**Hand-over after the visit to a hire firm for welding equipment**

They rent robot welding cells to fabricators for a few months at a time and want a six-axis industrial robot arm for their fleet. Units come back dusty, scraped and sometimes crashed, and go out again within days. We would build 1,000 a year. It is a middle-priced product: they compare prices, but downtime costs them more.

**Work**
- 16 kg at the tool, its centre of gravity up to 150 mm ahead of the tool plate and 100 mm off its axis.
- 1,611 mm reach, from the turning axis to the wrist centre.
- Work may stand anywhere round the base, with no dead sector.
- The three main joints turn at 156°/s. Repeatability is ±0.1 mm.
- The arm also carries a 10 kg wire feeder, insulated from the frame, two air lines at 6 bar, and 24 V power and signals for the tool.

**Hire**
- Folded, with the feeder off, it passes a door 1.0 m wide and 2.0 m high on a fork truck. The tines are 150 x 50 mm, 720 mm between centres.
- No more than 350 kg with its lifting and floor fittings.
- Hirers write bad programs. A joint run into the end of its travel at full speed must stop with nothing broken off; an overhaul afterwards is acceptable.
- A fitter changes a motor and restores that joint's zero on site.
- Any arm works with any of their cabinets and keeps its own calibration.
- Drives and position electronics to IP54.

**Fits to**
- Tools on ISO 9409-1-50-4-M6.
- Their cabinets, which hold the servo drives: 400 V three-phase, 24 V and RS-485.
- A concrete floor.

**Maker**
A machine and sheet-metal shop that works with a jobbing foundry. It has no press tools for sheet and no furnace for heat-treating castings.

**Design reasoning**

**Reach sets the shoulder**

I number the axes A1 (turning) to A6 (tool). The reach is split into a 260 mm offset, a 680 mm link and a forearm 670 mm long and 35 mm high: 260 + 680 + √(670² + 35²) = 1,611 mm. The tool plate stands 158 mm beyond.

The worst static case is the arm stretched level. I estimate 30 kg for the link, 40 kg for the arm housing with its motors, 15 kg for the wrist, and 18 kg for feeder and brackets. About A2 that gives (30 × 0.34 + 40 × 0.68 + 15 × 1.35 + 18 × 0.6 + 16 × 1.66) × 9.81 = 930 N m.

A spring balancer would lighten the motor's work, but it adds a wearing part and takes room in the fold. The 2.7 kW motor used on A1 gives 900 N m through its reducer, which is too little here. A 3.1 kW motor gives 1,015 N m rated and 2,700 N m peak, so A2 does without a balancer, with 8% in hand if these masses hold.

**Wrist motors behind the elbow**

Three motors at the wrist would be the simplest drive. They weigh 4.7 kg each, and would sit about 0.9 m further out: 14 × 9.81 × 0.9 = 124 N m more. A2 would then need 1,055 N m, less some 40 for the shafts and gears saved, and would have no margin left. So they stand behind the elbow and drive through three nested shafts.

The inner shaft turns at 615°/s × 50 / 6 = 5,125 rpm, on splines 516 mm apart. A solid 10 mm rod would whirl at about 4,500 rpm. A 14 x 9 mm tube whirls at about 7,400 rpm and still clears the middle tube by 1 mm. The price is six mitre gears and four belts, with shims and tension to set.

**What each axis holds**

- **A1** carries no static torque. With about 160 kg m² of arm and load, 2,400 N m gives 15 rad/s², so it reaches full speed in about 0.2 s.
- **A3** holds (15 × 0.67 + 16 × 0.98) × 9.81 = 252 N m, of 410 rated.
- **A4 and A5** see the load at √(308² + 100²) = 324 mm: 157 N × 0.324 m = 51 N m, plus about 5 for the hand. They are rated at 118 and 83 N m.
- **A6** holds 157 × 0.1 = 16 N m, of 33.

A1 to A3 have bought cycloidal reducers, whose own bearings carry the joints. A4 to A6 have strain-wave units with crossed-roller bearings. Every motor has a brake and a resolver. There are no encoders at the outputs, so repeatability rests on the reducers.

**More than a full turn, with a solid stop**

A fixed stop takes its own width out of 360° and leaves a dead sector. Here a dog under the column pushes a loose collar 25° round the pedestal before a buffer meets a rib. A1 can therefore run ±185° in software and 2° more to the buffer.

The buffers of A1 and A2 are solid polyurethane, 50 x 55 mm: 108 cm³ × 5.5 J/cm³ = 594 J at half height. A3 has smaller ones. In A5 there is room only for 20 x 10 mm.

**Castings for shape, sheet for the rest**

The base doesn't move, so it is ductile iron, which also gives the collar its journal. Column, link and arm housing are sand-cast A356 aluminium: they need cored rooms, and all three move. The smaller wrist bodies are gravity die-cast. The aluminium castings are ordered in temper T6, since the shop can't treat them, and machined afterwards.

The link is a closed box, about 180 x 101 mm at its narrowest, with 8 mm walls. Taken as square-cornered, its modulus is 198,000 mm³, so 2,700 N m gives 14 MPa. Stiffness and casting set the wall, not strength.

The sheet-metal boxes, brackets and covers are laser-cut, and most are then bent or rolled. At this volume that needs no press tools.

**Lifting, folding and standing**

With A2 at -131° and A3 at 147° the arm folds over its base, about 1.64 m high. Two pockets, 170 x 70 mm inside, take the tines. Their outer faces are 900 mm apart.

Each pocket hangs from two M12 bolts, 164 mm inboard of the tine. With the bolts 39 mm apart, half of 277 kg would put 1,360 × 164 / 39 = 5.7 kN across each. Friction holds about 6.3 kN, so a jolt, or the 30 kg that castings and wiring may add, could slip the carrier until its bolts bear. The bolts therefore stand 90 mm apart, on lugs 118 mm tall: at 307 kg, a jolt that doubles the load puts 2 × 1,506 × 164 / 90 = 5.5 kN sideways on each and 1.5 kN upward, √(5.5² + 1.5²) = 5.7 kN in all.

Three floor plates spread the foot. A 2,700 N m kick lifts one of them with 2,700 / 0.402 = 6.7 kN, which two M20 anchors share.

**Cables stop at the forearm**

Motor and resolver cables roll in a loop inside the base drum. Those for the arm enter the link on the A2 axis and leave it on the A3 axis. None enters the wrist, so A4 and A6 can turn ±350° without winding a harness. Tool signals end in a terminal box on the arm, and the air lines at fittings on the bracket that holds it.

The A1 loop is the tight one. I estimate that it flexes at a 65 mm radius, where 75 mm is wanted. Before release it needs more room, or cables rated to flex at 65 mm.

**Calibration that travels with the arm**

A resolver board in a gasketed box on the base stores the zero data and talks to any cabinet over RS-485. Each axis has a sprung gauge that finds a V-notched pin, so a fitter can restore zero after a motor change.

**Building and service**

The column is built upside down, so that the base can be lowered on to its reducer and screwed from above. Link, arm and shaft pack follow.

The wrist is built, shimmed and filled at the bench. It then plugs on to the splines and is held by eight M6 screws, so a crashed wrist can be exchanged whole. The harness goes in before the drum closes. A2 and A3 must be drained before their motors come out: A2's motor closes the oil room, and A3's draws the input gear out of its shaft seal. Their brakes leave with them, and the arm then drops, with up to 930 N m on A2 and 252 N m on A3. The service manual must therefore have a hoist take its weight in slings first, in whatever pose a dead motor left it. Before a wrist motor comes out, the tool comes off.

**Verdicts**

- **Load:** static torque is met on A3 to A6, but not shown on A2: 930 of 1,015 N m is too close for estimated masses. The sum must be redone with those of the drawn parts, and the first arm is to be weighed. The life of the reducers' bearings is to be tested.
- **Reach:** met, 1,611 mm.
- **All-round work:** met, ±185°.
- **Speed:** A1 to A3 are rated at 156°/s. Their motors then turn at up to 156 / 6 × 126 = 3,276 rpm, above the 2,950 rpm or so at which they give their rated power, so full speed under full load is to be tested.
- **Repeatability:** to be tested.
- **Feeder:** the seat carries 10 kg on four 20 mm insulators: 98 N, 85 mm past the bracket's last screws, bends its 224 x 3 mm sheet at 25 of 355 MPa. Both its lips turn up, since one turned down would end 2 mm above the earthed bracket; this leaves 17 mm above the nearest screw head. Insulation is to be tested and the gap kept clean.
- **Air, tool power and signals:** provided; the air lines are to be pressure-tested.
- **Door:** met, 900 of 1,000 mm wide and about 1.64 of 2.0 m high.
- **Tines:** they fit, with 10 mm all round; balance, and the carriers' grip under the full weight and in jolts, are to be tested.
- **Mass:** met: 277 kg estimated, to which castings and wiring may add some 30 kg, so 307 of 350.
- **Full-speed crash:** missed on A5, whose buffers stop only teaching speed. The fork needs room for larger ones, sized for load, hand and rotor at full speed; A5 may lose some travel. It is missed on A1 too: arm and load alone bring ½ × 160 × 2.72² = 592 J to a buffer that takes 594 J, and the rotor adds to it. The energy on A1 to A3, with rotors and drive torque, must be worked out and their buffers sized for it. These, and A5 with its new buffers, are then to be tested; I expect A2 to yield locally and need an overhaul. A4 and A6 have software limits only.
- **Motor change and zero on site:** safe on A2 and A3 only with the arm in slings; otherwise provided for. To be tried by a fitter.
- **Any cabinet:** provided for; to be tested.
- **IP54:** missed; to be tested once the boxes are sealed. The reducers and the resolver box have seals, and the A1 to A3 motors stand on O-rings. The flange slots of the A4 to A6 motors end 4.4 mm from the spigot, too near for that ring's 5 mm groove. So these flanges get sealant round them and in the slots, on A4 and A5 once their belts are tight, and a fitter renews it with the motor. The sheet-metal connection and terminal boxes have open seams. Still to be worked out are gaskets between their halves that bear opening, and a seal round every cable and hose in the connection housing's window into the open drum.
- **Tool plate and supply:** met: M6 threads on a 50 mm circle, a 31.5 mm bore and a 6 mm pin hole, as ISO 9409-1-50-4-M6 asks; sockets for three-phase 400 V, 24 V and RS-485.
- **Floor:** six bonded anchors; their hold depends on the concrete and is to be tested.
- **Cost:** not costed.

Other weak spots: the drain hose and the feeder lead each pass 0.4 mm from a sheet edge and may chafe; they must be led clear, or the edges covered. The fork's flush oil plugs rely on thread sealant. The first column castings need X-raying at the foot of the barrel and at the front stop's horn.

The model below doesn't have the larger buffers for A1 and A5 or the seals of the two sheet-metal boxes yet. All must be drawn before it is released.

design.py (build123d, millimetres) builds the pieces and their assembly, and ends with product, the parts list, where each made piece names the folder of its shop programs. Its other words: bodies: what moves as one, the first standing still; joins: how the copies of a body hold; joints: a tree, each at 0 in the pose drawn; stops: copies that meet at the end of a range; couples: gears, screws, belts and cables; followers: pushed along until they touch; order: each copy with the way it comes from, and how far; show: about six seconds of the product at work; stands: false if it is held, hung or bolted down; mounted: what a wall, door or bench holds; pushed: stays until it is moved on; yearly: how many are made in a year; spec: the ratings, loads, sizes and flows of such a product; drives: what moves each axis; tools: tool points with their payload; unit: two parts of one bought reducer or screw; harnesses: wires and cables with their ends, holds and runs, cut to length. Part 1 of 5:

FILE: design.py
"""Six-axis industrial robot arm, 16 kg payload, 1611 mm reach, folded for transport. It faces -x."""

import math
from bisect import bisect
from collections import namedtuple
from functools import cache
from itertools import accumulate

from build123d import *


# ---------------------------------------------------------------- axes
A2_X, A2_Z = -260, 675
LINK = 680
FOREARM, FOREARM_RISE = 670, 35  # the A4 axis passes above A3
HAND = 158
A2_POSE, A3_POSE = -131, 147
A1_RANGE, A2_RANGE, A3_RANGE = (-185, 185), (-155, 35), (-130, 154)
A4_RANGE, A5_RANGE, A6_RANGE = (-350, 350), (-130, 130), (-350, 350)
A2_ZERO, A3_ZERO = -90, 90  # where their gauges find the notches; the other axes are zeroed at 0

# ---------------------------------------------------------------- fits and standard parts
PRESS, SLIP, LEAD_IN, DRAFT, SPOT, GATE_D = 0.01, 0.04, 0.5, 1.5, 2, 24  # PRESS: a k5 or m5 journal, an N7 seat
PITCH = {3: 0.5, 4: 0.7, 5: 0.8, 6: 1, 8: 1.25, 10: 1.5, 12: 1.75, 20: 2.5}
CLEAR = {3: 3.4, 4: 4.5, 5: 5.5, 6: 6.6, 8: 9, 10: 11, 12: 13.5, 20: 22}
CAP_HEAD = {3: (5.5, 2.5), 4: (7, 3), 5: (8.5, 4), 6: (10, 5), 8: (13, 6), 10: (16, 8), 12: (18, 10)}  # ISO 4762: head, key
BUTTON_HEAD = {4: (7.6, 2.2, 2.5), 5: (9.5, 2.75, 3), 6: (10.5, 3.3, 4)}  # ISO 7380: head, height, key
HEX_HEAD = {6: (10, 4), 8: (13, 5.3), 12: (18, 7.5), 20: (30, 12.5)}  # ISO 4017: flats, height
KEY_W, KEY_L, KEY_SUNK, KEY_ROOM, KEY_FROM_END = 3, 8, 1.8, 1.4, 6  # DIN 6885 A
MOTOR_KEY_W, MOTOR_KEY_UP, MOTOR_KEY_ROOM = 6, 2.5, 2.8  # DIN 6885 A
SET_SCREW, SET_SCREW_L = 3, 5  # ISO 4026
SHAFT_CLIPS = {10: (9.6, 1), 20: (19, 1.2), 35: (33, 1.5)}  # DIN 471: groove, thickness
BORE_CLIPS, CLIP_PLAY = {19: (20, 1), 26: (27.2, 1.2), 32: (33.7, 1.2)}, 0.1  # DIN 472: groove, thickness
INVERTED_CLIPS = {19: 2.5, 32: 3.3}  # type JV, for DIN 472 grooves with no room for lugs: width
SNAP_RINGS, SNAP_RING_W = {10: (9.5, 0.8)}, 1.3  # type SW, without lugs: groove, thickness
PLAIN_WASHER = {6: (6.4, 12, 1.6), 12: (13, 24, 2.5), 20: (21, 37, 3)}  # ISO 7089, 300 HV
DOWEL, DOWEL_OUT, DOWEL_LAND = (10, 24), 10, 2  # a diamond pin
SPLINE_MODULE, SPLINE_ANGLE, SPLINE_SHIFT, SPLINE_PLAY, SPLINE_L = 0.5, 20, -0.1, 0.04, 15  # involute, on the DIN 867 rack
HOB_ROOM, RUN_OUT = 6.4, 3  # grooves behind a spline, for the hob and for the broach
WASHER = (4.3, 12, 1)  # ISO 7093
CLINCH = {4: (5.4, 7.9, 2), 5: (6.4, 8.7, 2), 6: (8.7, 11, 4)}  # self-clinching nuts: hole, body, height
SEAL_W, SEAL_OVERSIZE = 7, 0.3  # DIN 3760
OIL_THREAD, OIL_FACE, OIL_WAY = 10, 22, 8
Bearing = namedtuple("Bearing", "bore outside width inner")
B6000, B6800, B6810, B6907 = Bearing(10, 26, 8, 15.1), Bearing(10, 19, 5, 12.6), Bearing(50, 65, 7, 55), Bearing(35, 55, 10, 42)
B3804, B3902 = Bearing(20, 32, 10, 24.4), Bearing(15, 28, 10, 19.2)
HK1010, HK2210 = Bearing(10, 14, 10, None), Bearing(22, 28, 10, None)

# ---------------------------------------------------------------- end stops and zeroing gauges
# Solid polyurethane takes 5.5 J a cm3 at half its height: 590 J on A1 and A2, 160 J on A3.
Buffer = namedtuple("Buffer", "d high stud length")
MAIN_BUFFER, ELBOW_BUFFER, WRIST_BUFFER, OVERRUN = Buffer(50, 55, 10, 12), Buffer(35, 30, 8, 10), Buffer(20, 10, 6, 6), 2
GAUGE_THREAD, GAUGE_H, GAUGE_REACH, FEELER_D, FEELER_GAP = 8, 16, 16, 3, 1  # GAUGE_REACH: from the cartridge's seat to the notch pin
NOTCH_HEAD, NOTCH_SHANK, NOTCH_DEEP, NOTCH_FACE, NOTCH_PRESS = (9, 3), (6, 5), 1.5, 12, 0.04
HOLDER, HOLDER_HEEL, HOLDER_REACH, HOLDER_SCREWS, HOLDER_FACE = (52, 25, 12), 8, 35, ((0, -6), (0, 6)), 36
HOLDER_GAP = GAUGE_REACH - HOLDER[2]

# ---------------------------------------------------------------- motors and reducers, their insides
Motor = namedtuple("Motor", "square corners length flange spigot circle screw shaft stub cap cap_length seal", defaults=[None])  # seal: the bore for a shaft seal, where the flange closes an oil room
MAIN_MOTOR = Motor(155, 192, 242, 14, 130, 165, 10, 22, 50, 132, 46, 35)
SHOULDER_MOTOR, ELBOW_MOTOR = MAIN_MOTOR._replace(length=256), MAIN_MOTOR._replace(length=190, seal=None)
WRIST_MOTOR = Motor(96, 122, 155, 10, 80, 100, 6, 19, 40, 92, 20)
SPIGOT_H, SOCKET_UP, SOCKET_OUT, SOCKET_PITCH, PLUG_L, PLUG_THREAD = 3, 19, 24, 36, 52, 8
Cycloid = namedtuple("Cycloid", "flange pilot circle screw back thick out carrier out_circle out_screw")
MAIN_GEAR = Cycloid(221, 186, 204, 10, 22, 24, 58, 160, 112, 12)
ELBOW_GEAR = Cycloid(159, 130, 145, 8, 18, 20, 48, 110, 70, 10)
CASE_SCREWS, RING_PINS, CRANKS, PINION_D, INPUT_HUB = 12, 40, 3, 22, 32
MOTOR_TO_GEAR, SHOULDER_TO_GEAR = 100, 86
MOTOR_SEAL, SEAL_GROOVE = (136, 3.5), (5, 2.8)  # O-ring under a main motor: bore, cord; wide, deep
Wave = namedtuple("Wave", "flange pilot circle back back_d out hub out_circle out_screw out_count")
A4_GEAR = Wave(138, 113, 125, 5, 100, 45, 80, 54, 5, 12)
A5_GEAR = Wave(112, 92, 102, 15, 90, 20, 76, 42, 6, 8)
A6_GEAR = Wave(93, 72, 82, 10, 72, 18, 56, 44, 4, 8)
WAVE_FLANGE, WAVE_SCREWS, WAVE_FACE, WAVE_HUB = 8, 8, 4, 10
RATIO = {"A1": 121, "A2": 121, "A3": 126, "A4": 80, "A5": 80, "A6": 50}

# ---------------------------------------------------------------- base
PLATE_L, PLATE_W, PLATE_T, PLATE_CORNER, FOOT_PIN = 350, 130, 20, 28, (16, 55)
ANCHORS, ANCHOR_D, ANCHOR_H = ((12, -145), (12, 145)), 22, 50
FOOT_ANGLES, FOOT_R, FOOT_T, FOOT_BOLT_R, FOOT_BOLT_Y, LOBE_R, LOBE_AT = (-60, 60, 180), 250, 28, 268, 35, 208, 92
FLOOR_T, RIM_TOP, RIM_T, BASE_WALL, RELIEF_D, RELIEF = 14, 62, 12, 10, 380, 3
PEDESTAL_R, PEDESTAL_TOP_R, PEDESTAL_T, CEILING_R, WASHER_FACE = 128, 98, 17, 81, 26
COLLAR_R, COLLAR_Z, COLLAR_H, COLLAR_PLAY, RIB_GAP, KEEPERS = (95, 107), (244, 296), 36, 0.2, 2, (-115, 115, 180)  # the trailing stop of A1
COLLAR_RAMP, BLOCK_RISE, KEEPER_SCREW = (32, 56), 8, 6  # COLLAR_RAMP: along x, clear of the keepers, the collar rises to its journal's full height
A1_STOP_R, BLOCK_ANGLE, RIB_T, TOOTH_R, TOOTH_ANGLE, DOG_ANGLE, STOP_RING_R, STOP_RING_T = 133, 22, 50, (117, 143), 8, 10, 114, 15
A1_GAUGE, GAUGE_BRACKET = (252, -84), (40, 6, 238)  # its place; wide, thick, upright leg
DRAIN_HOLE = (-22, 100, 20)  # in the pedestal: angle, height, diameter
PORTAL_X, PORTAL_T, PORTAL_W, PORTAL_TOP, WINDOW, WINDOW_Z = 200, 16, 236, 236, (190, 140), 135
DRUM_R, DRUM_T, DRUM_TOP, DRUM_SEAM, DRUM_EDGE, DRUM_GAP = 230, 2, 380, 34, 20, 0.2
DRUM_SCREW_ANGLES, PANEL_SCREW_ANGLE, RING_T, RING_H, RING_START, STRAP_ANGLE, STRAP_H = (40, 107, 174), 26, 6, 30, 20, 40, 125
HOUSING = (122, 250, 214, 2.5)  # deep, wide, high, sheet
HOUSING_Z, HOUSING_SCREWS = 129, (212, 150)
TAB, TAB_SCREW, TAB_INSET = 22, 14, 26
POWER_SOCKET_AT, POWER_CUTOUT, POWER_SCREWS = (15, -12), (82, 48), (100, 44)
DATA_AT, TOOL_AT, DRAIN_AT, EARTH_AT, RING_LUG_T = (-70, 62), (85, 62), (-98, -82), (-98, 30), 1
RDC_BOX, RDC_WALL, RDC_AT, RDC_SCREWS, RDC_WINDOW = (86, 130, 46), 4, (257, 155), (70, 114), (58, 98)
RDC_SEAM, RDC_VENT = (26, 0.8), (-25, 13)  # the lid is cast on, with its seam as a step
BOARD, BOARD_SCREWS, BOARD_Z = (68, 98, 1.6), (58, 88), 34
RESOLVER_HEADERS, DATA_HEADER = [(x, y) for y in (15, 26, 37) for x in (-16, 12)], (-17, -34)
GASKET_T, GASKET_FITTED, CABLE_SEAL_D = 1, 0.8, 4.5
FRAME_EARTH = (160, -45)
SUPPLY_T, SUPPLY_SCREWS, SUPPLY_FITTINGS = 3, ((240, 205), (280, 205)), (190, 240)
AIR_HOLE, AIR_ANGLE, PANEL_GROMMET, SUPPLY_GROMMET = (272, 275), -8, 40, 28

# ---------------------------------------------------------------- column
A1_MOTOR_Z, A2_MOTOR_Y = 450, -56
A1_SEAT, A2_SEAT = A1_MOTOR_Z - MOTOR_TO_GEAR, A2_MOTOR_Y + SHOULDER_TO_GEAR
DISC_R, DISC_Z, DISC_TOP, APRON_X, APRON_W = 242, 386, 404, 262, 236
TURRET_R, TURRET_TOP, TURRET_REAR, WELL_R = 175, 548, 506, 120
BARREL_R, CHEEK_Y, RECESS_R, COLUMN_WALL, BOSS_R = 134, 138, 102, 10, 116
LUG_X, LUG_T, LUG_Y, LUG_Z, LUG_BOLTS = -5, 36, 210, (468, 586), ((196, 482), (196, 572))
POCKET, POCKET_WALL, POCKET_AT, CARRIER_T = (200, 180, 80), 5, (-25, 360, 565), 12
HOOD_W, HOOD_H, HOOD_DEEP, HOOD_T, HOOD_BOLT, HOOD_SCREWS = 170, 86, 73, 4, (240, 102), ((205, -46), (205, 10))
CONDUIT_R, CONDUIT_ANGLES, LOOP_R, LOOP_ANGLE = 217, (-33, -122, 152), 182, 62
TURRET_BOSS = (179, -20, 495)  # radius, angle, height
RISER_AT, RISER_LEAN = (201, 560), 10  # a conduit clamp on the rear buffer's corbel: y, z
CLAMP_FOOT, CLAMP_W, CONDUIT = 12, 20, {"Large": 45, "Medium": 40, "Small": 33, "Slim": 27}
SLOT_R, SLOT_W, SLOT_ANGLES, DROP_HOLE = 201, 48, (-12, 30), (140, 22)
HORN_Y, HORN_T, REAR_STOP = (-30, 100), 60, (150, 172, 112)  # REAR_STOP: along the link, y, the link's half width
LINK_FLANK = (134, 125, 6, 25)  # a plane that clears the link's rounded edge: from A2, at this y, the link's taper, its lean
A1_PORT_R, A2_PORT_Y, A2_PORTS, A2_GAUGE = 89, -21, {"A2 filler": 170, "A2 drain": 236}, (130.5, 42)  # A2_GAUGE: the notch's radius and y

# ---------------------------------------------------------------- link arm: x from A2, y across the robot
LINK_MID, LINK_WALL, HUB_FACE, HUB_FLOOR, HUB_MOUTH = 155, 8, 228, 16, 150
SHOULDER_R, SKIRT_R, ELBOW_R, JOINT_GAP, PILOT_DEPTH = 132, 117, 130, 4, 4
LINK_ROWS = [(-690, -104, 104, -62, 49, 4), (-600, -98, 98, -58, 49, 4), (-520, -90, 90, -52, 49, 4.5), (-390, -93, 93, -50, 50, 4.5),
             (-220, -106, 106, -52, 52, 4.5), (-90, -119, 119, -60, 54, 4), (10, -120, 120, -63, 54, 4)]
STOP_R, A2_LUG, A2_LUG_X, A2_LUG_Y, A2_STOP_Y = 162, (76, 92), -149, 53, 76
A3_STOP_R, A3_LUG, A3_LUG_Y, A3_STOP_Y = 98, (32, 30), 63, 82
A3_GAUGE = (101, 102, 130)  # the notch at zero, from A3
COVER_D, COVER_T, COVER_CIRCLE, COVER_HOLE = 186, 5, 168, 63

# ---------------------------------------------------------------- arm housing: x from A3, toward the motors
ARM_ROWS = [(-372, -27, 99, -62, 62, 2.1), (-335, -24, 114, -60, 60, 2.3), (-286, -26, 128, -58, 58, 2.6), (-200, -72, 152, -60, 60, 3),
            (-100, -114, 172, -60, 60, 3.5), (0, -120, 186, -58, 58, 3.5), (90, -68, 192, -56, 56, 3.5), (140, -32, 190, -50, 50, 3.5)]
ARM_FRONT, ARM_WALL, ARM_DRUM_R, ARM_DRUM_Y = -385, 7, 135, 100
A3_MOTOR_Y, A3_MOTOR_TURN = -40, 45
A3_SEAT = A3_MOTOR_Y + MOTOR_TO_GEAR
EAR, EAR_DRAFT = [(-25, 155), (-10, 198), (200, 231), (200, 72), (107, 64)], 1.1
EAR_Y, BELT_MOTOR_X, BELT_MOTOR_Y, REAR_CENTRES, A6_MOTOR_X, MOTOR_WALL = (-134, 100), 155, (-76, 44), 140, 200, 10  # motors parallel to the shafts
BULKHEAD, GEAR_WALL, SHAFT_SEAL = (87, 106), (20, 30), (47, 7)
REAR_BEARING, RETAINER_CIRCLE, MOTOR_SHIFT = BULKHEAD[1] - 2, 63.5, 3
A3_PORT_Y, A3_PORTS = 36, {"filler": (300, 133.5), "drain": (240, 152)}  # angle, radius
EAR_CAP, SIDE_CAP, CAP_D, CAP_T = (88, 136), (-205, 38, 66), 47, 6
HOSE_CLIP_AT, HOSE_CLIP, ARM_EARTH, MOTOR_EARTH = (-333, -66, 30), (13, 15, 1, 16), (114, -65, -14), (0, -40)  # HOSE_CLIP: bore, wide, thick, reach
PAD_X, PAD_Y, PAD_Z, ARM_CLAMP = (-120, 30), 22, 218, (-302, 132)
BRACKET_TILT, BRACKET_Z, BRACKET_X, BRACKET_Y, BRACKET_H, BRACKET_T = 6, 280, (-208, 168), (-136, 94), 110, 3
STAND_X, STAND_Y, STAND_SCREWS = (-150, 60), 56, ((-90, 78), (50, 78), (-90, -78), (50, -78))
FEEDER_X, FEEDER_Y, FEEDER_LIFT, FEEDER_MOUNTS = (-60, 304), (-46, 92), 20, ((-30, -20), (135, -20), (-30, 42), (135, 42))
TERMINAL_BOX, TERMINAL_AT, HANGER, HANGER_SCREWS = (109, 160, 156, 2), (-75, 177), (144, 127, 5), ((-55, 118), (0, 118), (55, 118))
AIR_OUTLETS, TIES, TIE_BRIDGE = ((-186, 25), (-186, 62)), ((-185, -110), (60, -100)), 14
GLANDS = ((30, 40), (30, -10))  # from the back wall, from the middle

# ---------------------------------------------------------------- wrist, all: x from its centre, toward the elbow
WRIST_BACK, WRIST_R, WRIST_FLANGE_R, WRIST_FLANGE_T, WRIST_CIRCLE, WRIST_SPIGOT = FOREARM + ARM_FRONT, 75, 88, 12, 163, 148
FORK_ROOT, FORK_FLOOR, FORK_BRIDGE, FORK_GAP, FORK_SIDE, POCKET_Y, HUB_DEPTH = 222, 203, 84, 41, 79, 56, 3
FORK_SLOPE, A5_STOP_AT, FORK_PORT = ((FORK_BRIDGE, 36), (150, 54)), (13, 29), (172, 70)
SPIGOT_PLAY = 0.12
A4_SEAT = FORK_ROOT - HUB_DEPTH + A4_GEAR.out
A5_MITRE, A6_MITRE = 168, 118
FORK_CROWN, FORK_RIM, FORK_POCKET, FRONT_CAP = (71, 56), (68, 48), (58, 37), 65
COVER_SCREWS = [(x, side * z) for x, z in ((-44.5, 44.5), (70, 54.5), (190, 36)) for side in (1, -1)]
WRIST_COVER_H, WRIST_COVER_LIP, WRIST_COVER_WALL = 22, 5, 4
SWING_R, SWING_Y, SWING_FLOOR, SWING_BORE, NECK_R, HEAD_R = 50, 39, 23, 58, 35, 47
NECK_END, HEAD_L, HEAD_ROOM = 28, 15, 1.5  # the first two from the swing body's nose
A4_GAUGE, A5_GAUGE_R, A6_GAUGE, FLANGE_COLLAR = (77, 240), 46, (46, 2.5), (88, 8)  # gauges: the notch's radius and its place along the axis
FLANGE_D, FLANGE_T, FLANGE_BORE, FLANGE_CIRCLE = 63, 14, 31.5, 50  # ISO 9409-1-50-4-M6, with three more threads
A6_SEAT = HAND - FLANGE_T - A6_GEAR.out
NOSE = A6_SEAT - WAVE_FLANGE
MITRE_MODULE, MITRE_TEETH, MITRE_TOE, MITRE_BACK = 2, 20, 16, 28
PULLEY_TEETH, PULLEY_D, PULLEY_W, PULLEY_RIM, PULLEY_RIM_T, GROOVE_W, GROOVE_DEEP = 32, 49.8, 14, 54, 2, 3.3, 2.2  # HTD 5M
BELT_W, BELT_T, BELT_PITCH = 9, 1.7, 5
Belt = namedtuple("Belt", "length centres")
REAR_BELT, A5_BELT, A6_BELT = Belt(440, REAR_CENTRES), Belt(500, A5_MITRE), Belt(400, A6_MITRE)
POST_D, POST_THROW = 18, 3.5
SHAFT_D, COLLAR_D, SPACER_L, SIDE_PULLEY, TOE_END = 10, 13, 4, 81, MITRE_TOE - 3
INNER_BEARING, OUTER_BEARING, NOSE_BEARING, INPUT_BEARING = MITRE_BACK + SPACER_L, 62, 89, A5_MITRE + MITRE_BACK + SPACER_L
SHIM_T, CARTRIDGE_WEB, CARTRIDGE_BOSS, CARTRIDGE_RING = 0.5, 2, 36, (2, 2.7, 1.5, 6)  # its O-ring: cord, groove wide, deep, below the flange
Cartridge = namedtuple("Cartridge", "d nose seat flange thick circle screw count bearing first last seal")
CROSS_CARTRIDGE = Cartridge(50, 25, POCKET_Y + SHIM_T, 70, 5, 60, 4, 4, B6000, INNER_BEARING, OUTER_BEARING, (10, 22))
NOSE_CARTRIDGE = Cartridge(44, 29, 96 + SHIM_T, 64, 5, 54, 4, 4, B6000, INNER_BEARING, NOSE_BEARING, (10, 22))
INPUT_CARTRIDGE = Cartridge(44, INPUT_BEARING - 3, FORK_ROOT - HUB_DEPTH - 4, A4_GEAR.hub - 1, 4, *A4_GEAR[-3:], B3804, INPUT_BEARING, INPUT_BEARING, (24, 35))
FORK_RING, ELBOW_RING = (45, 63, 3), (44, 96, 5)  # steel rings under screw heads: bore, outside, thick
SLEEVE_BORE, BELL_D, BELL = 13, 28, (FORK_ROOT + 1, A4_SEAT - WAVE_FACE - 2)
A4_PULLEY_X, A5_PULLEY_X, COUPLING_X, COUPLING_L, COUPLING_D, STUB_D, STUB_L = 114, 129, 145, 45, 32, 14, 33
END_FLOAT, NEEDLE_SUNK, THRUST_WASHER = 0.5, 7, (22.2, 27.8, 1)
TUBE_WAIST, WAIST_RAMP = (33, -80, 80), 6  # the outer tube passes the A3 gear wall and input gear on it: diameter, from, to
A4_SPAN = (A4_SEAT - WAVE_FACE - FOREARM, A4_PULLEY_X + PULLEY_W)
A5_SPAN = (BELL[1] - SPLINE_L + 1 - FOREARM, A5_PULLEY_X + PULLEY_W)
CROSS_SPAN, NOSE_SPAN, INPUT_SPAN = (TOE_END, SIDE_PULLEY + PULLEY_W), (TOE_END, A6_SEAT + WAVE_FACE), (A6_MITRE + TOE_END, WRIST_BACK - 5)
NEEDLE_SEAT, TOE_CLIP, GEAR_KEY = NEEDLE_SUNK + HK2210.width + THRUST_WASHER[2], MITRE_TOE - SHAFT_CLIPS[SHAFT_D][1] - CLIP_PLAY, MITRE_TOE + KEY_FROM_END
Shaft = namedtuple("Shaft", "d span stock shoulders keys clips splines bore needles waist snaps", defaults=((), (), (0, 0), 0, None, None, ()))
OUTER_TUBE = Shaft(35, A4_SPAN, 37, (A4_SPAN[0] + 25, REAR_BEARING - B6907.width), (), (REAR_BEARING,), (SPLINE_L, PULLEY_W - 1), 27, HK2210, TUBE_WAIST)
MIDDLE_TUBE = Shaft(22, A5_SPAN, 24, (A4_SPAN[0] + NEEDLE_SEAT + END_FLOAT, A4_SPAN[1] - NEEDLE_SEAT - END_FLOAT), (), (), (SPLINE_L, SPLINE_L), 16)
CROSS_SHAFT = Shaft(SHAFT_D, CROSS_SPAN, COLLAR_D, (INNER_BEARING + B6000.width, OUTER_BEARING), (GEAR_KEY, CROSS_SPAN[1] - KEY_FROM_END), (TOE_CLIP,))
NOSE_SHAFT = Shaft(SHAFT_D, NOSE_SPAN, COLLAR_D, (INNER_BEARING + B6000.width, NOSE_BEARING), (GEAR_KEY, NOSE_SPAN[1] - KEY_FROM_END), (TOE_CLIP,))
INPUT_SHAFT = Shaft(SHAFT_D, INPUT_SPAN, 12, (A5_MITRE + MITRE_BACK, BELL[0]), (A6_MITRE + GEAR_KEY,), (A6_MITRE + TOE_CLIP, A6_MITRE + INNER_BEARING), (0, SPLINE_L),
                    snaps=(BELL[0] + B6800.width,))
# The inner shaft is a tube that floats on two splines 516 apart, 1 clear of the middle tube: it would whirl at 7400 rpm, and turns at 5125.
INNER_D, INNER_SPAN = 14, (INPUT_SPAN[1] - SPLINE_L + 1 - FOREARM, COUPLING_X - STUB_L + SPLINE_L - 1)


# ================================================================ ways of drawing
UP = (Align.CENTER, Align.CENTER, Align.MIN)
DOWN = (Align.CENTER, Align.CENTER, Align.MAX)
WAYS = {"+X": (1, 0, 0), "-X": (-1, 0, 0), "+Y": (0, 1, 0), "-Y": (0, -1, 0), "+Z": (0, 0, 1), "-Z": (0, 0, -1)}

# A machined feature sunk into a plane: "seat" (a fitting bore with a lead-in), "recess", "spot" (a spot face), "groove" (for an O-ring, d its middle),
# "drill", "ream", "tap" or "clinch" (the hole for a self-clinching nut of thread d).
Cut = namedtuple("Cut", "kind plane d depth points", defaults=[((0, 0),)])


def facing(way, x=0, y=0, z=0):
    return Plane((x, y, z), x_dir=(0, 1, 0) if "X" in way else (1, 0, 0), z_dir=WAYS[way])


def polar(r, angle):
    return r * math.cos(math.radians(angle)), r * math.sin(math.radians(angle))


def radial(r, angle, z):
    """The plane that touches an upright cylinder."""
    return Plane((*polar(r, angle), z), x_dir=(0, 0, 1), z_dir=(*polar(1, angle), 0))


def round_y(r, angle, y, centre=(0, 0)):
    """The plane that touches a cylinder lying along y."""
    ux, uz = polar(1, angle)
    return Plane((centre[0] + r * ux, y, centre[1] + r * uz), x_dir=(0, 1, 0), z_dir=(ux, 0, uz))


def circle_of(d, count, start=0):
    return [polar(d / 2, start + 360 * k / count) for k in range(count)]


def corners_of(w, h):
    return [(u * w / 2, v * h / 2) for u in (-1, 1) for v in (-1, 1)]


def carrier_holes(gear):
    """Three screws in each of the carrier's posts."""
    return [polar(gear.out_circle / 2, 360 * k / CRANKS + a) for k in range(CRANKS) for a in (-30, 0, 30)]


def dowel_hole(gear):
    return [(8 - gear.carrier / 2 + DOWEL[0] / 4, 0)]


def hub_holes(gear):
    return circle_of(gear.out_circle, gear.out_count, 180 / gear.out_count)


def motor_holes(motor, turn=0):
    return circle_of(motor.circle, 4, 45 + turn)


def outline(points, plane=Plane.XY):
    """A polygon; a third number rounds that corner."""
    with BuildSketch(plane) as sketch:
        with BuildLine():
            Polyline([p[:2] for p in points], close=True)
        make_face()
        for x, y, r in (p for p in points if len(p) == 3):
            fillet(sketch.vertices().sort_by_distance((x, y, 0))[0], r)
    return sketch.sketch


def pear(r0, r1, centres, plane=Plane.XY):
    """Two circles and their common tangents."""
    angle = math.degrees(math.acos((r0 - r1) / centres))
    (x0, y0), (x1, y1) = polar(r0, angle), polar(r1, angle)
    with BuildSketch(plane) as sketch:
        with BuildLine():
            ThreePointArc((x0, y0), (-r0, 0), (x0, -y0))
            Line((x0, -y0), (centres + x1, -y1))
            ThreePointArc((centres + x1, -y1), (centres + r1, 0), (centres + x1, y1))
            Line((centres + x1, y1), (x0, y0))
        make_face()
    return sketch.sketch


def turned(points, plane=Plane.XY, mode=Mode.ADD):
    """Revolves (radius, height) corners about the plane's normal."""
    section = Plane(plane.origin, x_dir=plane.x_dir, z_dir=-plane.y_dir)
    return revolve(outline(points, section), Axis(plane.origin, plane.z_dir), mode=mode)


def ring(bore, outside, z0, z1, plane=Plane.XY, mode=Mode.ADD):
    return turned([(bore / 2, z0), (outside / 2, z0), (outside / 2, z1), (bore / 2, z1)], plane, mode)


def slab(points, plane, thick, mode=Mode.ADD):
    return extrude(outline(points, plane), thick, dir=plane.z_dir, mode=mode)


def oblong(w, h, r, x=0, y=0):
    return [(x + u * w / 2, y + v * h / 2, r)[:3 if r else 2] for u, v in ((-1, -1), (1, -1), (1, 1), (-1, 1))]


def machine(*cuts):
    """Takes machined features out of the piece. A tapped hole is drilled three pitches past its thread."""
    tools = []
    for kind, plane, d, depth, points in cuts:
        inside, r = 0, (CLINCH[d][0] if kind == "clinch" else d) / 2
        if kind == "groove":
            inside, r = r - SEAL_GROOVE[0] / 2, r + SEAL_GROOVE[0] / 2
        wall = [(r, 0), (r, -depth)]
        if kind == "tap":
            wall += [(r - PITCH[d] / 2, -depth), (r - PITCH[d] / 2, -depth - 3 * PITCH[d])]
        if kind == "seat":
            wall[:1] = [(r + LEAD_IN, 0), (r, -LEAD_IN)]
        with BuildPart() as tool:
            turned([(inside, 0), *wall, (inside, wall[-1][1])])
        tools += [plane.location * Pos(u, v) * tool.part for u, v in points]
    add(tools, mode=Mode.SUBTRACT)


def spot_face(seat, d, points=((0, 0),), kind="recess"):
    return Cut(kind, seat.offset(SPOT), d, SPOT, points)


def oil_port(name, seat, wall, sunk=SPOT):
    """A flat for the plug's seal, its thread, and the way on through the wall."""
    return {f"{name} face": Cut("recess", seat.offset(sunk), OIL_FACE, sunk), f"{name} way": Cut("drill", seat, OIL_WAY, wall), name: Cut("tap", seat, OIL_THREAD, 11)}


def notch_seat(axis, top):
    """For a notch pin whose top lies in that plane, its V along the plane's x."""
    return {f"{axis} notch face": Cut("spot", top, NOTCH_FACE, NOTCH_HEAD[1]), f"{axis} notch": Cut("ream", top.offset(-NOTCH_HEAD[1]), NOTCH_SHANK[0], NOTCH_SHANK[1] + 0.5)}


def holder_seat(pad):
    return {"holder face": spot_face(pad, HOLDER_FACE), "holder screws": Cut("tap", pad, 5, 9.5, HOLDER_SCREWS)}


def buffer_seat(plane, buffer):
    return Cut("tap", plane, buffer.stud, buffer.length + 2)


def overtravel(buffer, r):
    """The degrees past its software limit at which an axis has squeezed a buffer, r from it, to half its height."""
    return OVERRUN + math.degrees(buffer.high / 2 / r)


def boss(plane, d, high):
    """A cast boss with its top in the plane."""
    turned([(0, -high), (d / 2 + high / 5, -high), (d / 2, 0), (0, 0)], plane)


def spline_teeth(d):
    return round(d / SPLINE_MODULE) - 2


def spline_section(d, levels, play=0):
    """The corners of a spline's teeth, at these diameters from the root outward, and just over the reference diameter d."""
    teeth, press = spline_teeth(d), math.radians(SPLINE_ANGLE)
    pitch, thick = teeth * SPLINE_MODULE, SPLINE_MODULE * (math.pi / 2 + 2 * SPLINE_SHIFT * math.tan(press)) - play

    def half(across):
        roll = math.acos(min(pitch * math.cos(press) / across, 1))
        return math.degrees(thick / pitch + math.tan(press) - press - math.tan(roll) + roll)

    flank = [*levels, d + 0.2 * SPLINE_MODULE]
    return [polar(across / 2, 360 * k / teeth + side * half(across)) for k in range(teeth) for side in (-1, 1) for across in flank[::-side]]


def spline_blank(d):
    return d - 0.2 * SPLINE_MODULE


def spline_bore(d):
    return d - 2 * SPLINE_MODULE


def spline_root(d):
    return spline_blank(d) - 4.5 * SPLINE_MODULE


def hob_groove(d):
    return round(spline_root(d) - 0.15, 1)


def hub_section(d):
    return spline_section(d, [spline_bore(d) - 0.1])


def hub_spline(d, z0, z1):
    slab(hub_section(d), Plane.XY.offset(z0), z1 - z0, Mode.SUBTRACT)


def shaft_spline(d, end, inner):
    """Teeth from a shaft's end, and the groove in which the hob runs out."""
    z0, z1 = sorted((end, inner))
    ring(hob_groove(d), d + 2, *sorted((inner, inner + math.copysign(HOB_ROOM, inner - end))), mode=Mode.SUBTRACT)
    with BuildSketch(Plane.XY.offset(z0), mode=Mode.PRIVATE) as gaps:
        Circle(d / 2 + 1)
        Polygon(*spline_section(d, [spline_root(d), spline_bore(d)], SPLINE_PLAY), align=None, mode=Mode.SUBTRACT)
    extrude(gaps.sketch, z1 - z0, dir=(0, 0, 1), mode=Mode.SUBTRACT)


def fold(plane, a, b, t, way=1):
    """Adds a right-angle bend of inside radius t at the sheet's edge a-b (metal on its left), up or down, and gives the flange's plane: x along the edge from b, y away from the bend."""
    a, b = plane.from_local_coords(a), plane.from_local_coords(b)
    along = (a - b).normalized()
    axis = Axis(b + plane.z_dir * (2 * t if way > 0 else -t), along * way)
    revolve(Face(Wire.make_polygon([a, b, b + plane.z_dir * t, a + plane.z_dir * t])), axis, 90)
    out = plane.z_dir.cross(along)
    return Plane(axis.position + out * (2 * t if way > 0 else t), x_dir=along, z_dir=out * -way)


def pierce(plane, d, points, reach=12):
    """Holes through the sheet that lies in the plane."""
    with Locations(plane), Locations(*points):
        Cylinder(d / 2, reach, mode=Mode.SUBTRACT)


def section(x, y0, y1, z0, z1, n):
    """A casting's outline across x, parted at z = 0 and drafted both ways. n: 2 an ellipse, 6 nearly square."""
    y, half, edges = (y0 + y1) / 2, (y1 - y0) / 2, []
    for high in (z1, z0):
        lean = math.tan(math.radians(DRAFT)) * abs(high)
        turns = [k * math.pi / 400 for k in range(401)]
        rise = [abs(math.sin(t)) ** (2 / n) if 0 < k < 400 else 0 for k, t in enumerate(turns)]
        fine = [Vector(x, y + (half - lean * r) * math.copysign(abs(math.cos(t)) ** (2 / n), math.cos(t)), high * r) for t, r in zip(turns, rise)]
        run = [0, *accumulate((b - a).length for a, b in zip(fine, fine[1:]))]
        spots = [(bisect(run, s := run[-1] * k / 12) - 1, s) for k in range(1, 12)]
        points = [fine[0], *(fine[i] + (fine[i + 1] - fine[i]) * ((s - run[i]) / (run[i + 1] - run[i])) for i, s in spots), fine[-1]]
        ways = [Vector(0, -lean, way * high).normalized() * (run[-1] / 12) for way in (1, -1)]
        edges.append(Edge.make_spline(points, ways, parameters=list(range(13)), scale=False))
    return Wire(edges)


def even(rows, count=15):
    """Rows at even steps, on curves that pass through the given ones without overshooting."""
    rates = [[(v - u) / (b[0] - a[0]) for u, v in zip(a, b)] for a, b in zip(rows, rows[1:])]
    slopes = [rates[0], *([2 * p * q / (p + q) if p * q > 0 else 0 for p, q in zip(a, b)] for a, b in zip(rates, rates[1:])), rates[-1]]
    for i in range(count):
        x = rows[0][0] + (rows[-1][0] - rows[0][0]) * i / (count - 1)
        k = min(bisect([r[0] for r in rows], x), len(rows) - 1) - 1
        h = rows[k + 1][0] - rows[k][0]
        t = (x - rows[k][0]) / h
        yield [(1 + 2 * t) * (1 - t) ** 2 * a + t * (1 - t) ** 2 * h * p + t * t * (3 - 2 * t) * b + t * t * (t - 1) * h * q
               for a, b, p, q in zip(rows[k], rows[k + 1], slopes[k], slopes[k + 1])]


def sculpted(rows, plane, wall=0):
    """A smooth solid through rows (x, y0, y1, z0, z1, n) of the plane; with a wall, the room inside it."""
    return Solid.make_loft([plane * section(x, y0 + wall, y1 - wall, z0 + wall, z1 - wall, n) for x, y0, y1, z0, z1, n in even(rows)])


# ================================================================ base
PEDESTAL_TOP = A1_SEAT - MAIN_GEAR.out + PILOT_DEPTH
FOOT_BOLTS = [tuple(Vector(FOOT_BOLT_R, side * FOOT_BOLT_Y).rotate(Axis.Z, a))[:2] for a in FOOT_ANGLES for side in (-1, 1)]
DRUM_ANGLES = [side * a for side in (1, -1) for a in DRUM_SCREW_ANGLES]
RING_ANGLES = [PANEL_SCREW_ANGLE, *DRUM_SCREW_ANGLES]
# The dog on the column's stop ring meets the collar's tooth, and drags the collar along until a buffer strikes a rib of the pedestal.
TRAIL = A1_RANGE[1] + OVERRUN - 180 + DOG_ANGLE + TOOTH_ANGLE


def trailing_seat(side, turn=0):
    """A buffer's seat on the trailing collar: x outward."""
    angle = side * (BLOCK_ANGLE + turn)
    return Plane((*polar(A1_STOP_R, angle), sum(COLLAR_Z) / 2), x_dir=(*polar(1, angle), 0), z_dir=(*polar(1, angle + side * 90), 0)).offset(-MAIN_BUFFER.high / 2)


RIB_FACES = [trailing_seat(side, TRAIL).offset(MAIN_BUFFER.high) for side in (1, -1)]
CEILING = facing("-Z", z=PEDESTAL_TOP - PILOT_DEPTH - PEDESTAL_T)
GAUGE_FOOT, GAUGE_FOOT_SCREWS = facing("+Z", PORTAL_X - PORTAL_T / 2, A1_GAUGE[1], PORTAL_TOP + 2), ((0, -11), (0, 11))
BASE_CUTS = {
    "carrier seat": Cut("seat", facing("+Z", z=PEDESTAL_TOP), MAIN_GEAR.carrier, PILOT_DEPTH),
    "carrier screws": Cut("drill", facing("+Z", z=PEDESTAL_TOP - PILOT_DEPTH), CLEAR[12], PEDESTAL_T, carrier_holes(MAIN_GEAR)),
    "screw faces": spot_face(CEILING, WASHER_FACE, carrier_holes(MAIN_GEAR), "spot"),
    "dowel": Cut("ream", facing("+Z", z=PEDESTAL_TOP - PILOT_DEPTH), DOWEL[0], DOWEL[1] - DOWEL_OUT, dowel_hole(MAIN_GEAR)),
    "gauge foot": Cut("recess", GAUGE_FOOT.offset(SPOT), GAUGE_BRACKET[0] + 6, SPOT),
    "gauge screws": Cut("tap", GAUGE_FOOT, 6, 12, GAUGE_FOOT_SCREWS),
    "oil drain": Cut("drill", radial(PEDESTAL_R, *DRAIN_HOLE[:2]), DRAIN_HOLE[2], 28),
    **{f"keeper {a}": Cut("tap", radial(COLLAR_R[0], a, COLLAR_Z[0] + COLLAR_H + END_FLOAT + CAP_HEAD[KEEPER_SCREW][0] / 2), KEEPER_SCREW, 13.5) for a in KEEPERS},
    "foot pins": Cut("drill", facing("-Z"), FOOT_PIN[0] + 0.1, FOOT_T, [polar(FOOT_BOLT_R, a) for a in FOOT_ANGLES]),
    "bolt faces": Cut("recess", facing("+Z", z=FOOT_T), 40, SPOT, FOOT_BOLTS),
    "foot bolts": Cut("drill", facing("-Z"), CLEAR[20], FOOT_T, FOOT_BOLTS),
    "drains": Cut("drill", facing("+Z", z=FLOOR_T), CLEAR[6], FLOOR_T, circle_of(340, 4, 45)),
    "clamp": Cut("tap", facing("+Z", z=FOOT_T), 6, 12, [polar(LOOP_R, LOOP_ANGLE)]),
    "earth": Cut("tap", facing("+Z", z=FLOOR_T), 5, FLOOR_T - RELIEF, [FRAME_EARTH]),
    "housing": Cut("tap", facing("+X", PORTAL_X, 0, WINDOW_Z), 6, 10, corners_of(*HOUSING_SCREWS)),
    **{f"drum {a}": Cut("tap", radial(DRUM_R - DRUM_T, a, FOOT_T + DRUM_EDGE), 6, RIM_T + 1) for a in DRUM_ANGLES},
}


@cache
def base_casting():
    rim, ceiling = DRUM_R - DRUM_T, CEILING.origin.Z - SPOT
    with BuildPart() as casting:
        with BuildSketch() as foot:
            Circle(FOOT_R)
            with Locations(*[polar(LOBE_AT, a) for a in FOOT_ANGLES]):
                Circle(LOBE_R)
            fillet([v for v in foot.vertices() if abs(math.hypot(v.X, v.Y) - FOOT_R) < 0.01 and abs(v.Y) > 1], 60)
        extrude(amount=FOOT_T, taper=2 * DRAFT)
        fillet(casting.edges().group_by(Axis.Z)[-1], 7)
        turned([(0, FOOT_T), (rim, FOOT_T), (rim - 0.8, RIM_TOP, 3), (0, RIM_TOP)])
        # trough for the cable loop, and the pedestal
        turned([(0, FLOOR_T), (rim - RIM_T - 1, FLOOR_T, 8), (rim - RIM_T + 1, RIM_TOP), (0, RIM_TOP)], mode=Mode.SUBTRACT)
        turned([(0, FLOOR_T - 1), (PEDESTAL_R + 20, FLOOR_T - 1), (PEDESTAL_R, FLOOR_T + 3, 12), (PEDESTAL_TOP_R, PEDESTAL_TOP), (0, PEDESTAL_TOP)])
        for face in RIB_FACES:
            inner, outer, high = COLLAR_R[0] - A1_STOP_R, MAIN_BUFFER.d / 2, COLLAR_Z[1] - COLLAR_Z[0]
            plans = [[tuple(face.from_local_coords((u, 0, w)))[:2] for u, w in ((inner - 8, 0), (outer - less, 0), (outer - 20 - less, RIB_T), (inner - 45, RIB_T))] for less in (0, 0, 48)]
            loft([outline(plan, Plane.XY.offset(COLLAR_Z[1] - k * high)) for plan, k in zip(plans, (0, 1.5, 2.5))], ruled=True)
        turned([(0, 0), (PEDESTAL_R - BASE_WALL + 2, 0), (CEILING_R, ceiling, 10), (30, ceiling), (29, PEDESTAL_TOP), (0, PEDESTAL_TOP)], mode=Mode.SUBTRACT)
        with Locations((*polar(LOOP_R, LOOP_ANGLE), FLOOR_T)):
            Cone(18, 16, FOOT_T - FLOOR_T, align=UP)
        turned([(0, 0), (RELIEF_D / 2, 0), (RELIEF_D / 2 - RELIEF, RELIEF), (0, RELIEF)], mode=Mode.SUBTRACT)
        split(bisect_by=facing("-X", PORTAL_X))
        loft([outline(oblong(PORTAL_T + grow, PORTAL_W, 0, PORTAL_X - (PORTAL_T + grow) / 2), Plane.XY.offset(z)) for z, grow in ((FLOOR_T, 6), (PORTAL_TOP, 0))])
        slab(oblong(*WINDOW, 20), facing("-X", PORTAL_X, 0, WINDOW_Z), 2 * PORTAL_T, Mode.SUBTRACT)
        slab(oblong(PORTAL_T, GAUGE_BRACKET[0], 0), GAUGE_FOOT.offset(SPOT), -2 * SPOT)
    return casting.part


def make_base_frame():
    with BuildPart() as frame:
        add(base_casting())
        ring(2 * COLLAR_R[0], 2 * (COLLAR_R[1] + RIB_GAP), *COLLAR_Z, mode=Mode.SUBTRACT)
        machine(*BASE_CUTS.values())
    return frame.part


COLLAR_CUTS = {"bore": Cut("recess", facing("-Z", z=COLLAR_Z[0]), 2 * (COLLAR_R[0] + COLLAR_PLAY), COLLAR_Z[1] - COLLAR_Z[0] + 1),
               **{f"buffer {k}": buffer_seat(trailing_seat(side), MAIN_BUFFER) for k, side in enumerate((1, -1), 1)}}


def sector(r0, r1, angle):
    return [polar(r0, -angle), polar(r1, -angle), polar(r1, angle), polar(r0, angle)]


@cache
def collar_casting():
    sole, high = Plane.XY.offset(COLLAR_Z[0]), COLLAR_Z[1] - COLLAR_Z[0]
    root, tip = (tuple(trailing_seat(1).from_local_coords((u, 0)))[:2] for u in (COLLAR_R[0] - A1_STOP_R, MAIN_BUFFER.d / 2))
    with BuildPart() as casting:
        turned([(0, 0), (COLLAR_R[1], 0), (COLLAR_R[1] - 1.4, high), (0, high)], sole)
        with BuildSketch(facing("-Y", z=COLLAR_Z[0])):
            Polygon((-COLLAR_R[1], COLLAR_H), (COLLAR_RAMP[0], COLLAR_H), (COLLAR_RAMP[1], high), (-COLLAR_R[1], high), align=None)
        extrude(amount=COLLAR_R[1], both=True, mode=Mode.SUBTRACT)
        slab([(root[0], -root[1]), (tip[0], -tip[1]), tip, root], sole, high + BLOCK_RISE)
        ring(0, 2 * STOP_RING_R, high, high + BLOCK_RISE, sole, Mode.SUBTRACT)
        slab(sector(*TOOTH_R, TOOTH_ANGLE), sole, A1_SEAT - MAIN_GEAR.thick - COLLAR_Z[0])
    return casting.part


def make_trailing_collar():
    """It turns in grease on the pedestal, captive under the heads of three screws."""
    with BuildPart() as collar:
        add(collar_casting())
        machine(*COLLAR_CUTS.values())
    return collar.part


STOP_RING_HOLES = Cut("drill", facing("+Z", z=STOP_RING_T), CLEAR[MAIN_GEAR.screw], STOP_RING_T, circle_of(MAIN_GEAR.circle, CASE_SCREWS, 15))


def make_stop_ring():
    with BuildPart() as stop:
        with BuildSketch() as plan:
            Circle(STOP_RING_R)
            Polygon(*sector(MAIN_GEAR.circle / 2, TOOTH_R[1], DOG_ANGLE), align=None, rotation=180)
            fillet([v for v in plan.vertices() if v.X < 0], 2.5)
            Circle(MAIN_GEAR.pilot / 2 + 0.3, mode=Mode.SUBTRACT)
        extrude(amount=STOP_RING_T)
        machine(STOP_RING_HOLES)
    return stop.part


A1_NOTCH = Plane((*A1_GAUGE, DISC_Z - 2), x_dir=(*A1_GAUGE, 0), z_dir=(0, 0, -1))

A1_GAUGE_TAP = Cut("tap", A1_NOTCH.offset(GAUGE_REACH), GAUGE_THREAD, GAUGE_BRACKET[1])


def make_gauge_bracket():
    """Stands on the portal and holds the A1 gauge under the column's apron."""
    w, t, leg = GAUGE_BRACKET
    toe, high = leg - 2 * t - GAUGE_FOOT.origin.X, A1_GAUGE_TAP.plane.origin.Z - GAUGE_FOOT.origin.Z - 3 * t
    with BuildPart() as bracket:
        slab([(-10, -w / 2), (toe, -w / 2), (toe, w / 2), (-10, w / 2)], GAUGE_FOOT, t)
        upright = fold(GAUGE_FOOT, (toe, -w / 2), (toe, w / 2), t)
        slab([(0, 0), (w, 0), (w, high), (0, high)], upright, t)
        reach = A1_GAUGE[0] - leg - t + 12
        slab([(0, 0), (w, 0), (w, reach, 8), (0, reach, 8)], fold(upright, (w, high), (0, high), t, -1), t)
        pierce(GAUGE_FOOT, CLEAR[6], GAUGE_FOOT_SCREWS)
        machine(A1_GAUGE_TAP)
    return bracket.part


PLATE_TAPS = Cut("tap", facing("+Z", z=PLATE_T), 20, PLATE_T, [(0, -FOOT_BOLT_Y), (0, FOOT_BOLT_Y)])
PLATE_PIN = Cut("ream", facing("+Z", z=PLATE_T), FOOT_PIN[0], PLATE_T)


def make_floor_plate():
    with BuildPart() as plate:
        Box(PLATE_W, PLATE_L, PLATE_T, align=UP)
        chamfer(plate.edges().filter_by(Axis.Z), PLATE_CORNER)
        with Locations(*ANCHORS):
            Hole(ANCHOR_D / 2)
        machine(PLATE_TAPS, PLATE_PIN)
    return plate.part


SHELL_ROLL = (DRUM_R, DRUM_T, FOOT_T, DRUM_TOP, DRUM_SEAM + DRUM_GAP, 180 - DRUM_GAP)
PANEL_ROLL = (DRUM_R, DRUM_T, PORTAL_TOP + 1, DRUM_TOP, -DRUM_SEAM, DRUM_SEAM)
PANEL_HOLES = [(AIR_ANGLE, AIR_HOLE[1], PANEL_GROMMET), *[(side * PANEL_SCREW_ANGLE, DRUM_TOP - DRUM_EDGE, CLEAR[6]) for side in (-1, 1)]]
PANEL_NOTCH = (-15, PORTAL_TOP + 14)  # its left corner clears the gauge bracket: angle, height
RING_ROLL = (DRUM_R - DRUM_T, RING_T, -RING_H / 2, RING_H / 2, RING_START, 180 - DRUM_GAP)
STRAP_ROLL = (DRUM_R + DRUM_T, DRUM_T, DRUM_TOP - STRAP_H, DRUM_TOP, 180 - STRAP_ANGLE, 180 + STRAP_ANGLE)
STRAP_HOLES = [(angle, DRUM_TOP - DRUM_EDGE, CLEAR[6]) for angle in (DRUM_SCREW_ANGLES[-1], 360 - DRUM_SCREW_ANGLES[-1])]


def rolled(r, t, z0, z1, start, end, mode=Mode.ADD):
    """A rolled strip of outside radius r, between two angles."""
    upright = Plane((0, 0, 0), x_dir=(*polar(1, start), 0), z_dir=(*polar(1, start - 90), 0))
    revolve(outline([(r - t, z0), (r, z0), (r, z1), (r - t, z1)], upright), Axis.Z, end - start, mode=mode)


def make_drum_shell():
    with BuildPart() as shell:
        rolled(*SHELL_ROLL)
        for angle in DRUM_SCREW_ANGLES:
            pierce(radial(DRUM_R, angle, 0), CLEAR[6], [(FOOT_T + DRUM_EDGE, 0), (DRUM_TOP - DRUM_EDGE, 0)])
    return shell.part


def make_drum_panel():
    with BuildPart() as panel:
        rolled(*PANEL_ROLL)
        rolled(DRUM_R + 1, DRUM_T + 2, PORTAL_TOP, PANEL_NOTCH[1], -DRUM_SEAM - 1, PANEL_NOTCH[0], Mode.SUBTRACT)
        for angle, z, d in PANEL_HOLES:
            pierce(radial(DRUM_R, angle, 0), d, [(z, 0)])
    return panel.part


def make_drum_strap():
    """Ties the two shells across their front seam."""
    with BuildPart() as strap:
        rolled(*STRAP_ROLL)
        for angle, z, d in STRAP_HOLES:
            pierce(radial(DRUM_R, angle, 0), d, [(z, 0)])
    return strap.part


RING_TAPS = [Cut("tap", radial(DRUM_R - DRUM_T, a, 0), 6, RING_T + 1) for a in RING_ANGLES]


def make_drum_ring():
    """A half hoop that keeps a shell's upper edge round, and takes the screws of the rear panel and the strap."""
    with BuildPart() as hoop:
        rolled(*RING_ROLL)
        machine(*RING_TAPS)
    return hoop.part


def tab_screws(box):
    """Where a two-piece box is screwed together, on the outside of its side walls."""
    deep, wide, high, _ = box
    return [(facing(way, side * wide / 2, 0, deep - TAB_SCREW), [(TAB_INSET - high / 2, 0), (high / 2 - TAB_INSET, 0)]) for way, side in (("-X", -1), ("+X", 1))]


def tab_nuts(box, m):
    return [Cut("clinch", plane.offset(-box[3]), m, box[3], points) for plane, points in tab_screws(box)]


def box_back(box):
    """The back and both sides of a two-piece box: x wide, y high, z deep."""
    deep, wide, high, t = box
    x, y = wide / 2 - 2 * t, high / 2
    slab(oblong(2 * x, high, 0), Plane.XY, t)
    for side in (1, -1):
        wall = fold(Plane.XY, (side * x, -side * y), (side * x, side * y), t)
        slab([(0, 0), (high, 0), (high, deep - 2 * t, 2 * t), (0, deep - 2 * t, 2 * t)], wall, t)


def box_front(box):
    """Its front, top and bottom, with a tab inside each side."""
    deep, wide, high, t = box
    x, y, face = wide / 2 - t - 0.3, high / 2 - 2 * t, facing("-Z", z=deep)
    tab_x, tab_y = wide / 2 - 3 * t, y - 4 * t
    half = [(x, -y), (x, -y + 2 * t), (tab_x, -y + 2 * t), (tab_x, y - 2 * t), (x, y - 2 * t), (x, y)]
    slab(half + [(-u, -v) for u, v in half], face, t)
    for side in (1, -1):
        tab = fold(face, (side * tab_x, -side * tab_y), (side * tab_x, side * tab_y), t)
        slab([(0, 0), (2 * tab_y, 0), (2 * tab_y, TAB - 2 * t, 3), (0, TAB - 2 * t, 3)], tab, t)
        wall = fold(face, (side * x, side * y), (-side * x, side * y), t)
        slab([(0, 0), (2 * x, 0), (2 * x, deep - 3 * t - 0.3, 2 * t), (0, deep - 3 * t - 0.3, 2 * t)], wall, t)


RDC_WALL_PLANE = facing("-X", -HOUSING[1] / 2, RDC_AT[1] - HOUSING_Z, RDC_AT[0] - PORTAL_X)
HOUSING_NUTS = [Cut("clinch", RDC_WALL_PLANE, 4, HOUSING[3], corners_of(*RDC_SCREWS[::-1])),
                Cut("clinch", facing("+X", HOUSING[1] / 2), 5, HOUSING[3], [(z - HOUSING_Z, x - PORTAL_X) for x, z in SUPPLY_SCREWS])]


def make_connection_housing():
    back = facing("+Z", 0, WINDOW_Z - HOUSING_Z)
    with BuildPart() as housing:
        box_back(HOUSING)
        slab(oblong(*WINDOW, 20), back, HOUSING[3], Mode.SUBTRACT)
        pierce(back, CLEAR[6], corners_of(*HOUSING_SCREWS))
        slab(oblong(*RDC_WINDOW[::-1], 6), RDC_WALL_PLANE, -HOUSING[3], Mode.SUBTRACT)
        for plane, points in tab_screws(HOUSING):
            pierce(plane, CLEAR[5], points)
        machine(*HOUSING_NUTS)
    return housing.part


PANEL_NUTS = [*tab_nuts(HOUSING, 5), Cut("clinch", facing("+Z", *POWER_SOCKET_AT, HOUSING[0]), 4, HOUSING[3], corners_of(*POWER_SCREWS))]
EARTH_TAP = Cut("tap", facing("+Z", *EARTH_AT, HOUSING[0]), 5, HOUSING[3])


def make_connector_panel():
    with BuildPart() as panel:
        box_front(HOUSING)
        slab(oblong(*POWER_CUTOUT, 3), facing("+Z", *POWER_SOCKET_AT, HOUSING[0]), -HOUSING[3], Mode.SUBTRACT)
        for d, place in ((20.3, DATA_AT), (16.3, TOOL_AT), (14.3, DRAIN_AT)):
            pierce(facing("+Z", z=HOUSING[0]), d, [place])
        machine(*PANEL_NUTS, EARTH_TAP)
    return panel.part


SUPPLY_X, SUPPLY_Z, SUPPLY_FLANGE = 335, (155, 268), 50


def make_supply_bracket():
    """Carries the bulkhead fittings of the air lines."""
    t, (low, high) = SUPPLY_T, SUPPLY_Z
    with BuildPart() as bracket:
        slab([(205, low, 6), (SUPPLY_X, low), (SUPPLY_X, high), (SUPPLY_X - 10, high), (255, 318, 25), (205, 300, 10)], Plane.XY, t)
        flange = fold(Plane.XY, (SUPPLY_X, low), (SUPPLY_X, high), t, -1)
        slab([(0, 0), (high - low, 0), (high - low, SUPPLY_FLANGE, 6), (0, SUPPLY_FLANGE, 6)], flange, t)
        pierce(flange, 14.3, [(high - z, SUPPLY_FLANGE / 2) for z in SUPPLY_FITTINGS])
        pierce(Plane.XY, CLEAR[5], SUPPLY_SCREWS)
        pierce(Plane.XY, SUPPLY_GROMMET, [AIR_HOLE])
        pierce(Plane.XY, 14, [(PORTAL_X + HOUSING[0] - TAB_SCREW, HOUSING_Z + HOUSING[2] / 2 - TAB_INSET)])
    return bracket.part


RDC_VENT_SEAT = facing("+X", RDC_BOX[0] / 2 - 1, *RDC_VENT)
RDC_CUTS = {"box screws": Cut("drill", facing("-Z"), CLEAR[4], RDC_BOX[2], corners_of(*RDC_SCREWS)),
            "board screws": Cut("tap", facing("-Z", z=BOARD_Z), 3, 7.5, corners_of(*BOARD_SCREWS)),
            "screw heads": Cut("spot", facing("+Z", z=RDC_BOX[2]), 8, 6.5, corners_of(*RDC_SCREWS)),
            "vent face": spot_face(RDC_VENT_SEAT, 18), "vent": Cut("tap", RDC_VENT_SEAT, OIL_THREAD, RDC_WALL + 3)}


@cache
def resolver_box_casting():
    w, h, deep = RDC_BOX

    def room(z, wall, post=8.5):
        x, y = w / 2 - wall, h / 2 - wall
        half = [(x - post, -y, 3), (x - post, post - y, 4.5), (x, post - y, 3), (x, y - post, 3), (x - post, y - post, 4.5), (x - post, y, 3)]
        return outline(half + [(-u, -v, r) for u, v, r in half], Plane.XY.offset(z))

    with BuildPart() as casting:
        extrude(outline(oblong(w, h, 8)), deep, taper=DRAFT)
        split(bisect_by=facing("-Z", z=RDC_SEAM[0]))
        less = RDC_SEAM[1] + RDC_SEAM[0] * math.tan(math.radians(DRAFT))
        extrude(outline(oblong(w - 2 * less, h - 2 * less, 8 - less), Plane.XY.offset(RDC_SEAM[0])), deep - RDC_SEAM[0], taper=DRAFT)
        loft([room(0, RDC_WALL), room(deep - RDC_WALL, RDC_WALL + 2)], mode=Mode.SUBTRACT)
        with Locations(Plane.XY.offset(BOARD_Z)), Locations(*corners_of(*BOARD_SCREWS)):
            Cone(3.5, 4, deep - RDC_WALL - BOARD_Z, align=UP)
        fillet(casting.edges().group_by(Axis.Z)[-1], 2)
    return casting.part


def make_resolver_box():
    with BuildPart() as box:
        add(resolver_box_casting())
        machine(*RDC_CUTS.values())
    return box.part


CABLE_SEALS = [(x, -y) for x, y in (*RESOLVER_HEADERS, DATA_HEADER)]


def make_box_gasket():
    """It closes the whole box, and grips each cable in a hole of its own."""
    with BuildPart() as gasket:
        with BuildSketch():
            RectangleRounded(*RDC_BOX[:2], 8)
            with Locations(*CABLE_SEALS):
                Circle(CABLE_SEAL_D / 2, mode=Mode.SUBTRACT)
            with Locations(*corners_of(*RDC_SCREWS)):
                Circle(CLEAR[4] / 2, mode=Mode.SUBTRACT)
        extrude(amount=GASKET_T)
    return gasket.part


def make_resolver_board():
    with BuildPart() as board:
        Box(*BOARD, align=UP)
        pierce(Plane.XY, 3.2, corners_of(*BOARD_SCREWS))
    return board.part


# ================================================================ column
SHOULDER = facing("+Y", A2_X, 0, A2_Z)


def stop_plane(angle, r, y, back, centre=(0, 0)):
    """A buffer's seat: it faces the ray at that angle of the x-z plane, r along it and back behind it."""
    (ux, uz), way = polar(1, angle), math.copysign(1, back)
    return Plane((centre[0] + r * ux - back * uz, y, centre[1] + r * uz + back * ux), x_dir=(0, 1, 0), z_dir=(way * uz, 0, -way * ux))


A2_STOPS = [stop_plane(180 + A2_RANGE[0] - OVERRUN, *REAR_STOP[:2], -REAR_STOP[2] - MAIN_BUFFER.high, (A2_X, A2_Z)),
            stop_plane(180 + A2_RANGE[1] + OVERRUN, STOP_R, A2_STOP_Y, A2_LUG[1] / 2 + MAIN_BUFFER.high, (A2_X, A2_Z))]
